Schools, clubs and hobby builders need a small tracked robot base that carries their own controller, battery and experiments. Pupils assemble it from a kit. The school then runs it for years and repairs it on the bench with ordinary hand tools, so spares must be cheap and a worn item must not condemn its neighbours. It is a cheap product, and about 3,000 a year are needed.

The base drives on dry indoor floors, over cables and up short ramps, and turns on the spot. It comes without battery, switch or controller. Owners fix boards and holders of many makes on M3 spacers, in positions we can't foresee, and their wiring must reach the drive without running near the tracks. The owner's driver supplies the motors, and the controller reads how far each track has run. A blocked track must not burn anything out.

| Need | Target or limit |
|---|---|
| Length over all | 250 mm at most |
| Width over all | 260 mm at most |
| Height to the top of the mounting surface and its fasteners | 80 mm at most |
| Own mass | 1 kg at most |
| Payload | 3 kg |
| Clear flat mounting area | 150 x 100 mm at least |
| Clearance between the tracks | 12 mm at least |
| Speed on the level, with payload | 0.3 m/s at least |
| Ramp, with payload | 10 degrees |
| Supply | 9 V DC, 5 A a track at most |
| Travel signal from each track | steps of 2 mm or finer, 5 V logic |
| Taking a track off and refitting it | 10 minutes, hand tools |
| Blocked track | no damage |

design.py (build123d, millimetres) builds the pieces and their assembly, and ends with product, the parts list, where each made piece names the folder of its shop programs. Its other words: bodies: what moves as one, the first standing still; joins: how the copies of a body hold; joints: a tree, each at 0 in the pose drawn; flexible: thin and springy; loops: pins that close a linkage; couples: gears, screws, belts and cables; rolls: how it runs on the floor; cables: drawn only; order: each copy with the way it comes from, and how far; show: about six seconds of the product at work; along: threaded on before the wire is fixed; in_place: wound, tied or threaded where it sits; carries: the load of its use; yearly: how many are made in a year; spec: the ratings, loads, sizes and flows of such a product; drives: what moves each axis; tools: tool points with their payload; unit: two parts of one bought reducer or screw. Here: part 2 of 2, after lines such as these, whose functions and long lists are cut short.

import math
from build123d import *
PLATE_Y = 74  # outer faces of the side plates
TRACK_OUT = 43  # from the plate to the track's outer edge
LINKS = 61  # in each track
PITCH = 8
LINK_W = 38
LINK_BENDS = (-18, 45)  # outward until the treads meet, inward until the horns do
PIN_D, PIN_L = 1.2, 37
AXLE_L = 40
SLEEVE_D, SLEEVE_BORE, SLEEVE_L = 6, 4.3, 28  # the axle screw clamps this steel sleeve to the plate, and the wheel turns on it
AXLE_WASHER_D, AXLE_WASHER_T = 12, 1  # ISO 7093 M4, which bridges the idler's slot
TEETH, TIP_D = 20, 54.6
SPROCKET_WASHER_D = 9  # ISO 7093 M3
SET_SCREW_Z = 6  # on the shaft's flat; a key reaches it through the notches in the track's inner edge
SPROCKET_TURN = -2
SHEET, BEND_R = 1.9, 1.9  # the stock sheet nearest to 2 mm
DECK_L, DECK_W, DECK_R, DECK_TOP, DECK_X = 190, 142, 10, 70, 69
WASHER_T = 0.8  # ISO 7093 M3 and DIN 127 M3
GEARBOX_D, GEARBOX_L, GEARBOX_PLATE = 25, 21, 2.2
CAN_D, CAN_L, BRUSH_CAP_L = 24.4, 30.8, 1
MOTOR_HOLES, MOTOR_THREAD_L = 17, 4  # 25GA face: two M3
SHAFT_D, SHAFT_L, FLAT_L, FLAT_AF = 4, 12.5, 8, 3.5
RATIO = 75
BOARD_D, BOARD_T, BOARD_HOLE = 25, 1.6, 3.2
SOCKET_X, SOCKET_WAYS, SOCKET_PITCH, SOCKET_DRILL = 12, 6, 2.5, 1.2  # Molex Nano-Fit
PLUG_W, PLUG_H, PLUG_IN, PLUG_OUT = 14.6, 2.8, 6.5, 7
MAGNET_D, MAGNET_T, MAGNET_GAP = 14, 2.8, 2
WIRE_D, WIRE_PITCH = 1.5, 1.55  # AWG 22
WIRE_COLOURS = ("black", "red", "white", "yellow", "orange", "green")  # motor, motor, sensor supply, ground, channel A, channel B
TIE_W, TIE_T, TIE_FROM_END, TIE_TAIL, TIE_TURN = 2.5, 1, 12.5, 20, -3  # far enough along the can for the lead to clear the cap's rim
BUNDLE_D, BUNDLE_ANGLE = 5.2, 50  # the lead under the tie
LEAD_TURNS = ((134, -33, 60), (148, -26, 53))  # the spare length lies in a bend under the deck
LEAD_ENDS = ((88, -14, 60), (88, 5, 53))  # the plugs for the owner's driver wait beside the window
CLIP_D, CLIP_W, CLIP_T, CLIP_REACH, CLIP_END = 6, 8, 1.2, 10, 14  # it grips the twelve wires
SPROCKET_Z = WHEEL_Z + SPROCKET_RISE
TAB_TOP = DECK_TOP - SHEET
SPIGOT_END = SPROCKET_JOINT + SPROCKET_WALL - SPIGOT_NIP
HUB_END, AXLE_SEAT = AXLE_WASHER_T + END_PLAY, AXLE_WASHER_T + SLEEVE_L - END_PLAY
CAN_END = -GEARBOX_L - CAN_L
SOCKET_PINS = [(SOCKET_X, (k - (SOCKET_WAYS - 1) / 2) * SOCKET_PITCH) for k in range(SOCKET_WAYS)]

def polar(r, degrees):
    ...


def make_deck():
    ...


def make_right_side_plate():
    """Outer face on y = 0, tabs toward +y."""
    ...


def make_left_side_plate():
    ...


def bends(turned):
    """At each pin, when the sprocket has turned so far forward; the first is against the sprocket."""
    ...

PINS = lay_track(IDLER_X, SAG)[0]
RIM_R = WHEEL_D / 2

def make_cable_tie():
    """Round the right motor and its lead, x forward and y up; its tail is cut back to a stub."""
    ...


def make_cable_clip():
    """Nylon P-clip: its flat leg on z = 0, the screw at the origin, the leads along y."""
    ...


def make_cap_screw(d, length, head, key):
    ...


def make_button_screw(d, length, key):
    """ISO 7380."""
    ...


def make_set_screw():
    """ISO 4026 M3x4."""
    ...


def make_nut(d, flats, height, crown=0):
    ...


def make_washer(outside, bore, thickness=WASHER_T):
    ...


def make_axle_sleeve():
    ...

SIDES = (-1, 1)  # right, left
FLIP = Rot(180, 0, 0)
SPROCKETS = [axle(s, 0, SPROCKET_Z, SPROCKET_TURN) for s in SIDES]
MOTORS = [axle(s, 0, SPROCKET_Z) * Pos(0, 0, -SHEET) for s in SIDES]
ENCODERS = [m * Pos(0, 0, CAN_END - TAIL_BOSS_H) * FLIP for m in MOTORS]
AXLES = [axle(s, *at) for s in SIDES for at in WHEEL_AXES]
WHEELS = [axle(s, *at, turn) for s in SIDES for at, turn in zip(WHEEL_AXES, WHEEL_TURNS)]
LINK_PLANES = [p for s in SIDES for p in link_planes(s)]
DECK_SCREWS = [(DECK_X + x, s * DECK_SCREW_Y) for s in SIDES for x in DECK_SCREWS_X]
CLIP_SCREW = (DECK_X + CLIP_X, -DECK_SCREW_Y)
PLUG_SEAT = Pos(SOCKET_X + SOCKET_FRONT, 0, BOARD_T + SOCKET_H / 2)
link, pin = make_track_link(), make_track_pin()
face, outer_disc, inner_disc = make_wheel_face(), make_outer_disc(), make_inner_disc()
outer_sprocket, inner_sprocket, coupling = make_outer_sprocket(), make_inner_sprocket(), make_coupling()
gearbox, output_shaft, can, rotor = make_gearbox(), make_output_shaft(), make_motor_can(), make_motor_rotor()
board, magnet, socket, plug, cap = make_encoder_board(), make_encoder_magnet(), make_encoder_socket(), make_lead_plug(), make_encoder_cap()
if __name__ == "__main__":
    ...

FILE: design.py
    axle_screw, sprocket_screw, set_screw = make_button_screw(4, AXLE_L, 2.5), make_cap_screw(3, 8, 5.5, 2.5), make_set_screw()
    deck_screw, motor_screw = make_button_screw(3, 10, 2), make_button_screw(3, 6, 2)
    sleeve, lock_nut, deck_nut = make_axle_sleeve(), make_nut(4, 7, 3.2, 5), make_nut(3, 5.5, 2.4, 4)
    washer, sprocket_washer, lock_washer = make_washer(AXLE_WASHER_D, 4.3, AXLE_WASHER_T), make_washer(SPROCKET_WASHER_D, 3.2), make_washer(6.2, 3.1)
    assembly = Compound(children=[
        Location((DECK_X, 0, TAB_TOP)) * make_deck(),  # Deck-1
        Location((0, -PLATE_Y, 0)) * make_right_side_plate(),  # Right side plate-1
        Location((0, PLATE_Y, 0)) * make_left_side_plate(),  # Left side plate-1
        *[Location((x, y, DECK_TOP)) * deck_screw for x, y in (*DECK_SCREWS, CLIP_SCREW)],  # Deck screw
        *[Location((x, y, TAB_TOP - SHEET)) * FLIP * deck_nut for x, y in DECK_SCREWS],  # Deck nut
        Location((*CLIP_SCREW, TAB_TOP - 2 * CLIP_T)) * FLIP * deck_nut,  # Deck nut-9
        Location((*CLIP_SCREW, TAB_TOP), (0, 0, 90)) * FLIP * make_cable_clip(),  # Cable clip-1
        *[m * gearbox for m in MOTORS],  # Gearbox
        *[m * can for m in MOTORS],  # Motor can
        *[m * rotor for m in MOTORS],  # Motor rotor
        *[s * Pos(0, 0, -SHEET) * output_shaft for s in SPROCKETS],  # Output shaft
        *[m * Pos(0, s * MOTOR_HOLES / 2, SHEET) * lock_washer for m in MOTORS for s in SIDES],  # Motor lock washer
        *[m * Pos(0, s * MOTOR_HOLES / 2, SHEET + WASHER_T) * motor_screw for m in MOTORS for s in SIDES],  # Motor screw
        *[e * board for e in ENCODERS],  # Encoder board
        *[e * socket for e in ENCODERS],  # Encoder socket
        *[e * Pos(0, 0, BOARD_T + MAGNET_GAP) * magnet for e in ENCODERS],  # Encoder magnet
        *[e * PLUG_SEAT * plug for e in ENCODERS],  # Lead plug
        *[Location(end) * plug for end in LEAD_ENDS],  # Driver plug
        *[e * cap for e in ENCODERS],  # Encoder cap
        MOTORS[0] * Pos(0, 0, CAN_END + TIE_FROM_END) * make_cable_tie(),  # Cable tie-1
        *[s * coupling for s in SPROCKETS],  # Coupling
        *[s * Pos(0, FLAT_AF - SHAFT_D / 2 + 4, SET_SCREW_Z) * Rot(-90, 0, 0) * set_screw for s in SPROCKETS],  # Set screw, nylon patch
        *[s * inner_sprocket for s in SPROCKETS],  # Inner sprocket
        *[s * outer_sprocket for s in SPROCKETS],  # Outer sprocket
        *[s * Pos(0, 0, SPIGOT_END) * sprocket_washer for s in SPROCKETS],  # Sprocket washer
        *[s * Pos(0, 0, SPIGOT_END + WASHER_T) * sprocket_screw for s in SPROCKETS],  # Sprocket screw, nylon patch
        *[w * outer_disc for w in WHEELS],  # Wheel outer disc
        *[w * inner_disc for w in WHEELS],  # Wheel inner disc
        *[w * face for w in WHEELS],  # Wheel face
        *[a * Pos(0, 0, AXLE_WASHER_T + SLEEVE_L) * axle_screw for a in AXLES],  # Axle screw
        *[a * Pos(0, 0, AXLE_WASHER_T) * sleeve for a in AXLES],  # Axle sleeve
        *[a * Pos(0, 0, z) * washer for a in AXLES for z in (0, -SHEET - AXLE_WASHER_T)],  # Axle washer
        *[a * Pos(0, 0, -SHEET - AXLE_WASHER_T) * FLIP * lock_nut for a in AXLES],  # Axle lock nut
        *[p.location * link for p in LINK_PLANES],  # Track link
        *[p.location * Rot(90, 0, 0) * pin for p in LINK_PLANES],  # Track pin
    ])


# ================================================================ product
HAND = {-1: "right", 1: "left"}
WHEEL_NAMES = [f"{HAND[s]} {name}" for s in SIDES for name in ("rear wheel", "middle wheel", "idler")]
LINK_NAMES = {s: [f"{HAND[s]} link {k}" for k in range(1, LINKS + 1)] for s in SIDES}
SECTIONS = {"lower run": (1, 21), "front bend": (22, 31), "upper run": (32, 53), "upper rear bend": (54, 57), "lower rear bend": (58, LINKS)}  # first and last link
DRAWN_BENDS = bends(0)
SHOW_TURN, SHOW_STEP = 162, 6
GEAR_MOTOR = "25GA-370 gear motor with spur gearbox 75:1, brushed, 9 V, 150 rpm, 0.3 N m, encoder shaft"
LEAD_PLUG = "Molex Nano-Fit 105307 plug, 6 ways, 2.5 mm pitch, 6.5 A a contact, keyed and latched, crimped on the lead"


def copies(piece, first, count=1):
    return [f"{piece}-{k}" for k in range(first, first + count)]


def spot(place, x=0, y=0, z=0):
    return [round(v, 3) for v in (place * Pos(x, y, z)).position]


def drive_steps(n, side):
    out, inward = [0, side, 0], [0, -side, 0]
    turned = polar(1, SPROCKET_TURN + 90)
    encoder = [{"put": [f"Encoder board-{n}"]}, {"put": [f"Encoder socket-{n}"], "from": inward, "travel": 10}]
    motor = [{"put": [f"{p}-{n}" for p in ("Gearbox", "Motor can", "Motor rotor", "Output shaft")]},
             {"group": f"{HAND[side]} encoder", "steps": encoder}, {"put": [f"@{HAND[side]} encoder"], "from": inward, "travel": 15},
             {"put": [f"Encoder magnet-{n}"], "from": inward, "travel": 10}, {"put": [f"Encoder cap-{n}"], "from": inward, "travel": 20}]
    steps = [{"put": [f"{HAND[side].title()} side plate-1"]},
             {"group": f"{HAND[side]} motor", "steps": motor}, {"put": [f"@{HAND[side]} motor"], "from": inward, "travel": 20},
             {"put": copies("Motor lock washer", 2 * n - 1, 2), "from": out, "travel": 15},
             {"put": copies("Motor screw", 2 * n - 1, 2), "from": out, "travel": 15},
             {"put": [f"Coupling-{n}"], "from": out, "travel": 20},
             {"put": [f"Set screw, nylon patch-{n}"], "from": [-side * turned[0], 0, -side * turned[1]], "travel": 10},
             {"put": [f"Inner sprocket-{n}"], "from": out, "travel": 25},
             {"put": [f"Outer sprocket-{n}"], "from": out, "travel": 10},
             {"put": [f"Sprocket washer-{n}"], "from": out, "travel": 20},
             {"put": [f"Sprocket screw, nylon patch-{n}"], "from": out, "travel": 30}]
    for k in (3 * n - 2, 3 * n - 1):
        steps += [*wheel_steps(k, side), {"put": [f"Axle lock nut-{k}"], "from": inward, "travel": 25}]
    return steps


def wheel_steps(k, side):
    """A wheel is pressed together, threaded on sleeve and screw, and put through the plate."""
    out, inward = [0, side, 0], [0, -side, 0]
    wheel = [{"put": [f"Wheel outer disc-{k}"]}, {"put": [f"Wheel face-{k}"], "from": out, "travel": 15},
             {"put": [f"Wheel inner disc-{k}"], "from": inward, "travel": 15}, {"put": [f"Axle screw-{k}"], "from": out, "travel": 70},
             {"put": [f"Axle sleeve-{k}"], "from": inward, "travel": 50}, {"put": [f"Axle washer-{2 * k - 1}"], "from": inward, "travel": 30}]
    return [{"group": WHEEL_NAMES[k - 1], "steps": wheel}, {"put": [f"@{WHEEL_NAMES[k - 1]}"], "from": out, "travel": 60},
            {"put": [f"Axle washer-{2 * k}"], "from": inward, "travel": 25}]


def track_steps(n, side):
    """The links are pinned into sections on the bench. These are laid round wheels and sprocket, whose grooves and teeth locate them,
    and each is pinned to the next. Then the idler is drawn forward in its slot and its nut is tightened."""
    steps, joining, out = wheel_steps(3 * n, side), [], [0, side, 0]
    way = lambda links: [round(v, 4) for v in sum((LINK_PLANES[k - 1].z_dir for k in links), Vector()).normalized()]
    for name, (first, last) in SECTIONS.items():
        links = range((n - 1) * LINKS + first, (n - 1) * LINKS + last + 1)
        pins = copies("Track pin", links[0], len(links))
        joining.append(pins.pop(-1 if side < 0 else 0))
        strip = [*[{"put": [f"Track link-{k}"], "from": way([k]), "travel": 12} for k in links], {"put": pins, "from": out, "travel": PIN_L + 3}]
        steps += [{"group": f"{HAND[side]} {name}", "steps": strip}, {"put": [f"@{HAND[side]} {name}"], "from": way(links), "travel": 40}]
    return steps + [{"put": joining, "from": out, "travel": PIN_L + 3}, {"put": [f"Axle lock nut-{3 * n}"], "from": [0, -side, 0], "travel": 25}]


def lead(n):
    """Six wires from the encoder's plug, through the clip under the deck, to the plug for the owner's driver."""
    side, turn, end = SIDES[n], LEAD_TURNS[n], LEAD_ENDS[n]
    tie_x, tie_z = polar((CAN_D + BUNDLE_D) / 2, BUNDLE_ANGLE)
    tie_y = -PLATE_Y + SHEET - CAN_END - TIE_FROM_END
    clip = (CLIP_SCREW[0], CLIP_SCREW[1] + CLIP_REACH, TAB_TOP - CLIP_T - CLIP_D / 2)
    packed = sorted([polar(WIRE_D / math.sqrt(3), 120 * k + 90) for k in range(3)] + [polar((CLIP_D - WIRE_D) / 2, 40 * k + 110) for k in range(9)])
    wires = []
    for k, ((_, pin), colour) in enumerate(zip(SOCKET_PINS, WIRE_COLOURS)):
        a, b = (k % 2 - 0.5) * WIRE_PITCH, -side * (k // 2 - 1) * WIRE_PITCH  # its place in the bundle
        way = [(spot(ENCODERS[n] * PLUG_SEAT, PLUG_OUT, pin), (1, 0, 0))]
        if side < 0:
            way += [((46 - b, -13 + a, 44), (0, 0, 1)), ((24, -17 + a, 53 - b), (-1, 0, 0)),
                    ((tie_x + a, tie_y + 3, SPROCKET_Z + tie_z - b), (0, -1, 0)), ((tie_x + a, tie_y - 3, SPROCKET_Z + tie_z - b), (0, -1, 0)),
                    ((30, -52 + a, 54 - b), (1, 0, 0.2))]
        else:
            way += [((52, -8 + a, 50 + b), (0.2, -1, 0.3))]
        y, z = packed[SOCKET_WAYS * n + k]
        way += [((clip[0] + dx, clip[1] + y, clip[2] + z), (1, 0, 0)) for dx in (-CLIP_W, CLIP_W)]
        way += [((turn[0] + pin * WIRE_PITCH / SOCKET_PITCH, *turn[1:]), (0, 1, 0)), ((end[0] + PLUG_OUT, end[1] + pin, end[2]), (-1, 0, 0))]
        wires.append({"d": WIRE_D, "finish": f"{colour} plastic", "through": [["frame", [round(v, 2) for v in at], list(to)] for at, to in way]})
    return wires


def track_joints(side):
    """The chain's hinges, from the knuckle that is seated in the sprocket round to the last link."""
    links, seated = LINK_NAMES[side], (LINK_BENDS[0] - 360 / TEETH, 0)  # the first link swings in only as far as the next seat
    return [{"name": link, "type": "hinge", "on": on, "moves": link, "at": pin_place(side, k), "axis": [0, -1, 0],
             "range": [round(limit - bend, 2) for limit in (LINK_BENDS if k else seated)], "limp": True}
            for k, (link, on, bend) in enumerate(zip(links, [f"{HAND[side]} sprocket", *links], DRAWN_BENDS))]


def pin_place(side, k):
    return [round(PINS[k][0], 3), side * (PLATE_Y + TRACK_OUT - LINK_W / 2), round(PINS[k][1], 3)]


def drive_to(turned):
    """The sprockets turn so far forward: the tracks run round, the wheels roll on them and the chassis moves."""
    run = turned / 360 * TEETH * PITCH
    move = {"right sprocket": turned, "left sprocket": turned, **{name: round(math.degrees(run / RIM_R), 1) for name in WHEEL_NAMES}}
    for k, (bend, drawn) in enumerate(zip(bends(turned), DRAWN_BENDS)):
        move |= {LINK_NAMES[side][k]: round(bend - drawn, 3) for side in SIDES}
    return move


product = {
    "name": "Tracked robot chassis",
    "yearly": 3000,
    "pieces": {
        # The frame's yellow is a powder coat
        "Deck": {"folder": "deck", "material": "aluminium 5052-H32", "finish": "#f5e316 paint"},
        "Right side plate": {"folder": "right_side_plate", "material": "aluminium 5052-H32", "finish": "#f5e316 paint"},
        "Left side plate": {"folder": "left_side_plate", "material": "aluminium 5052-H32", "finish": "#f5e316 paint"},
        "Track link": {"folder": "track_link", "material": "acetal (POM)", "finish": "black plastic"},
        "Track pin": {"folder": "track_pin", "material": "stainless steel 304", "finish": "stainless steel"},
        "Wheel outer disc": {"folder": "outer_disc", "material": "acetal (POM)", "finish": "black plastic"},
        "Wheel inner disc": {"folder": "inner_disc", "material": "acetal (POM)", "finish": "black plastic"},
        "Wheel face": {"folder": "wheel_face", "material": "ABS", "finish": "#4a5262 plastic"},
        "Outer sprocket": {"folder": "outer_sprocket", "material": "ABS", "finish": "#4a5262 plastic"},
        "Inner sprocket": {"folder": "inner_sprocket", "material": "ABS", "finish": "#4a5262 plastic"},
        "Coupling": {"folder": "coupling", "material": "aluminium 6061-T6", "finish": "plain aluminium"},
        "Encoder board": {"folder": "encoder_board", "material": "FR4", "finish": "#1f8f68 plastic"},
        "Encoder cap": {"folder": "encoder_cap", "material": "PP", "finish": "black plastic"},
        "Gearbox": {"bought": GEAR_MOTOR, "material": "steel", "finish": "zinc steel", "grams": 34,
                    "threads": [{"male": False, "d": 3, "pitch": 0.5, "from": [0, s * MOTOR_HOLES / 2, 0], "to": [0, s * MOTOR_HOLES / 2, -MOTOR_THREAD_L]} for s in SIDES]},
        "Output shaft": {"bought": GEAR_MOTOR, "material": "steel", "finish": "steel", "grams": 5},
        "Motor can": {"bought": GEAR_MOTOR, "material": "steel", "finish": "zinc steel", "grams": 32},
        "Motor rotor": {"bought": GEAR_MOTOR, "material": "steel", "finish": "copper", "grams": 20},
        "Encoder magnet": {"bought": "encoder magnet disc 14 x 2 x 2.8, bonded ferrite, 4 poles", "material": "PA6", "finish": "dark grey plastic", "grams": 1.5},  # ferrite powder in a PA6 binder
        "Encoder socket": {"bought": "Molex Nano-Fit 105313 right-angle socket, 6 ways, 2.5 mm pitch, 6.5 A a contact", "material": "PA6", "finish": "white plastic", "grams": 0.9},
        "Lead plug": {"bought": LEAD_PLUG, "material": "PA6", "finish": "white plastic", "grams": 0.9},
        "Driver plug": {"bought": LEAD_PLUG, "material": "PA6", "finish": "white plastic", "grams": 0.9},
        "Cable tie": {"bought": "cable tie 2.5 x 160, nylon, 80 N", "material": "pa66", "finish": "natural white nylon", "grams": 0.45, "flexible": True},
        "Cable clip": {"bought": "nylon P-clip 6 mm, 8 wide, M3", "material": "pa6", "finish": "natural white nylon", "grams": 0.5, "flexible": True},
        "Deck screw": {"bought": "ISO7380 M3x10", "finish": "zinc steel"},
        "Deck nut": {"bought": "ISO10511 M3"},
        "Motor screw": {"bought": "ISO7380 M3x6", "finish": "zinc steel"},
        "Motor lock washer": {"bought": "spring lock washer DIN 127 B M3", "material": "spring steel", "finish": "zinc steel", "grams": 0.1},
        "Set screw, nylon patch": {"bought": "ISO4026 M3x4", "finish": "blackened steel"},
        "Sprocket screw, nylon patch": {"bought": "ISO4762 M3x8", "finish": "blackened steel"},
        "Sprocket washer": {"bought": "large or penny washer ISO7093 M3, 9 x 0.8, zinc steel", "material": "mild steel", "finish": "zinc steel", "grams": 0.35},
        "Axle screw": {"bought": f"ISO7380 M4x{AXLE_L}", "finish": "blackened steel"},  # class 10.9
        "Axle sleeve": {"bought": f"stainless round spacer M4 x {SLEEVE_L}, plain, bore {SLEEVE_BORE}, outside {SLEEVE_D}", "material": "stainless steel 304", "finish": "stainless steel", "grams": 3},
        "Axle lock nut": {"bought": "ISO10511 M4"},
        "Axle washer": {"bought": "large or penny washer ISO7093 M4, 12 x 1, zinc steel", "material": "mild steel", "finish": "zinc steel", "grams": 0.77},
    },
    "bodies": {
        "frame": ["Deck-1"],
        **{f"{HAND[s]} sprocket": [f"{p}-{n}" for p in ("Output shaft", "Coupling", "Set screw, nylon patch", "Inner sprocket", "Outer sprocket",
                                                      "Sprocket washer", "Sprocket screw, nylon patch")]
           for n, s in enumerate(SIDES, 1)},
        **{f"{HAND[s]} rotor": [f"Motor rotor-{n}", f"Encoder magnet-{n}"] for n, s in enumerate(SIDES, 1)},
        **{name: [f"Wheel {p}-{k}" for p in ("outer disc", "inner disc", "face")] for k, name in enumerate(WHEEL_NAMES, 1)},
        **{name: [f"Track link-{k}", f"Track pin-{k}"] for k, name in enumerate(LINK_NAMES[-1] + LINK_NAMES[1], 1)},
    },
    # The plugs are also held by their latches
    "joins": [
        *[[f"Track pin-{k}", f"Track link-{k}", "press"] for k in range(1, 2 * LINKS + 1)],
        *[[f"Wheel {p}-{k}", f"Wheel outer disc-{k}", "press"] for k in range(1, 7) for p in ("face", "inner disc")],
        *[join for n in (1, 2) for join in ([f"Encoder board-{n}", f"Motor can-{n}", "solder"], [f"Encoder socket-{n}", f"Encoder board-{n}", "solder"],
                                            [f"Encoder magnet-{n}", f"Motor rotor-{n}", "press"], [f"Lead plug-{n}", f"Encoder socket-{n}", "press"])],
        *[[f"Encoder cap-{n}", f"Encoder board-{n}", "snap"] for n in (1, 2)],
        ["Cable tie-1", "Motor can-1", "tie"],
    ],
    "joints": [
        *[{"name": f"{HAND[s]} {part}", "type": "hinge", "on": "frame", "moves": f"{HAND[s]} {part}", "at": spot(m, z=z), "axis": [0, 1, 0]}
          for s, m in zip(SIDES, MOTORS) for part, z in (("sprocket", 0), ("rotor", -GEARBOX_L))],
        *[{"name": name, "type": "hinge", "on": "frame", "moves": name, "at": spot(a, z=(HUB_END + AXLE_SEAT) / 2), "axis": [0, 1, 0]}
          for name, a in zip(WHEEL_NAMES, AXLES)],
        *track_joints(-1), *track_joints(1),
    ],
    "loops": [{"between": [LINK_NAMES[s][-1], LINK_NAMES[s][0]], "at": pin_place(s, 0), "axis": [0, 1, 0]} for s in SIDES],
    "couples": [
        *[{"follows": f"{HAND[s]} rotor", "drive": f"{HAND[s]} sprocket", "ratio": RATIO, "between": [f"Motor rotor-{n}", f"Output shaft-{n}"], "unit": True}
          for n, s in enumerate(SIDES, 1)],
    ],
    "drives": [{"joint": f"{HAND[s]} sprocket", "by": [f"Motor can-{n}", f"Motor rotor-{n}"], "rated": 0.3, "peak": 0.9, "speed": 900, "brake": False}
               for n, s in enumerate(SIDES, 1)],
    "rolls": {"along": [1, 0, 0], "wheels": [[f"{HAND[s]} sprocket", f"Outer sprocket-{n}"] for n, s in enumerate(SIDES, 1)], "driven_by": "right sprocket"},
    "tools": [{"on": "Deck-1", "at": [DECK_X, 0, DECK_TOP], "payload_kg": 3}],
    "carries": [{"on": ["Deck-1"], "newtons": 30}],
    # The chassis is sold without battery, switch or controller; its wiring ends at the two driver plugs.
    # Motor rail: 9 V from the owner's switched dual H-bridge; 0.2 A free, 1.2 A rated, 4.5 A for a moment at stall, each side.
    #   Plugs (6.5 A a contact), AWG 22 wire and 2.5 mm tracks bear the stall current. A resettable fuse on each board holds 1.5 A,
    #   passes starts and reversals, and opens within seconds if a track is blocked, before the winding overheats.
    #   Black and red wires -> socket pins 6 and 5 -> fuse and board -> the motor's two terminals. No brake: the bridge shorts the winding.
    # Sensor rail: 5 V (the switches take 3.8 to 24), 12 mA a side, from the owner's controller. White and yellow wires -> pins 4 and 3 -> two Hall switches.
    # Encoder channels A and B, 150 pulses a turn of the sprocket: pins 2 and 1 -> orange and green wires -> the controller's inputs.
    "cables": [*lead(0), *lead(1)],
    "order": [
        {"put": ["Deck-1"]},
        *[step for n, s in enumerate(SIDES, 1) for step in (
            {"group": f"{HAND[s]} side", "steps": drive_steps(n, s)}, {"put": [f"@{HAND[s]} side"], "from": [0, 0, -1], "travel": 60},
            {"put": copies("Deck screw", 4 * n - 3, 4), "from": [0, 0, 1], "travel": 15},
            {"put": copies("Deck nut", 4 * n - 3, 4), "from": [0, 0, -1], "travel": 10})],
        {"put": copies("Lead plug", 1, 2), "from": [1, 0, 0], "travel": 10},
        {"put": copies("Driver plug", 1, 2), "from": [0, 0, -1], "travel": 60},
        {"put": ["Cable tie-1"], "in_place": "tied"},
        {"put": ["Deck screw-9"], "from": [0, 0, 1], "travel": 15},
        {"put": ["Cable clip-1"], "from": [0, 0, -1], "travel": 15},
        {"put": ["Deck nut-9"], "from": [0, 0, -1], "travel": 10},
        *[step for n, s in enumerate(SIDES, 1) for step in track_steps(n, s)],
    ],
    "show": [{"move": drive_to(SHOW_TURN - abs(turn)), "seconds": round(3 * SHOW_STEP / SHOW_TURN, 3), "steady": True}
             for turn in range(SHOW_STEP - SHOW_TURN, SHOW_TURN + 1, SHOW_STEP)],
    "spec": {"size": [220, 235, 72], "grams": 820, "volts": 9},
}
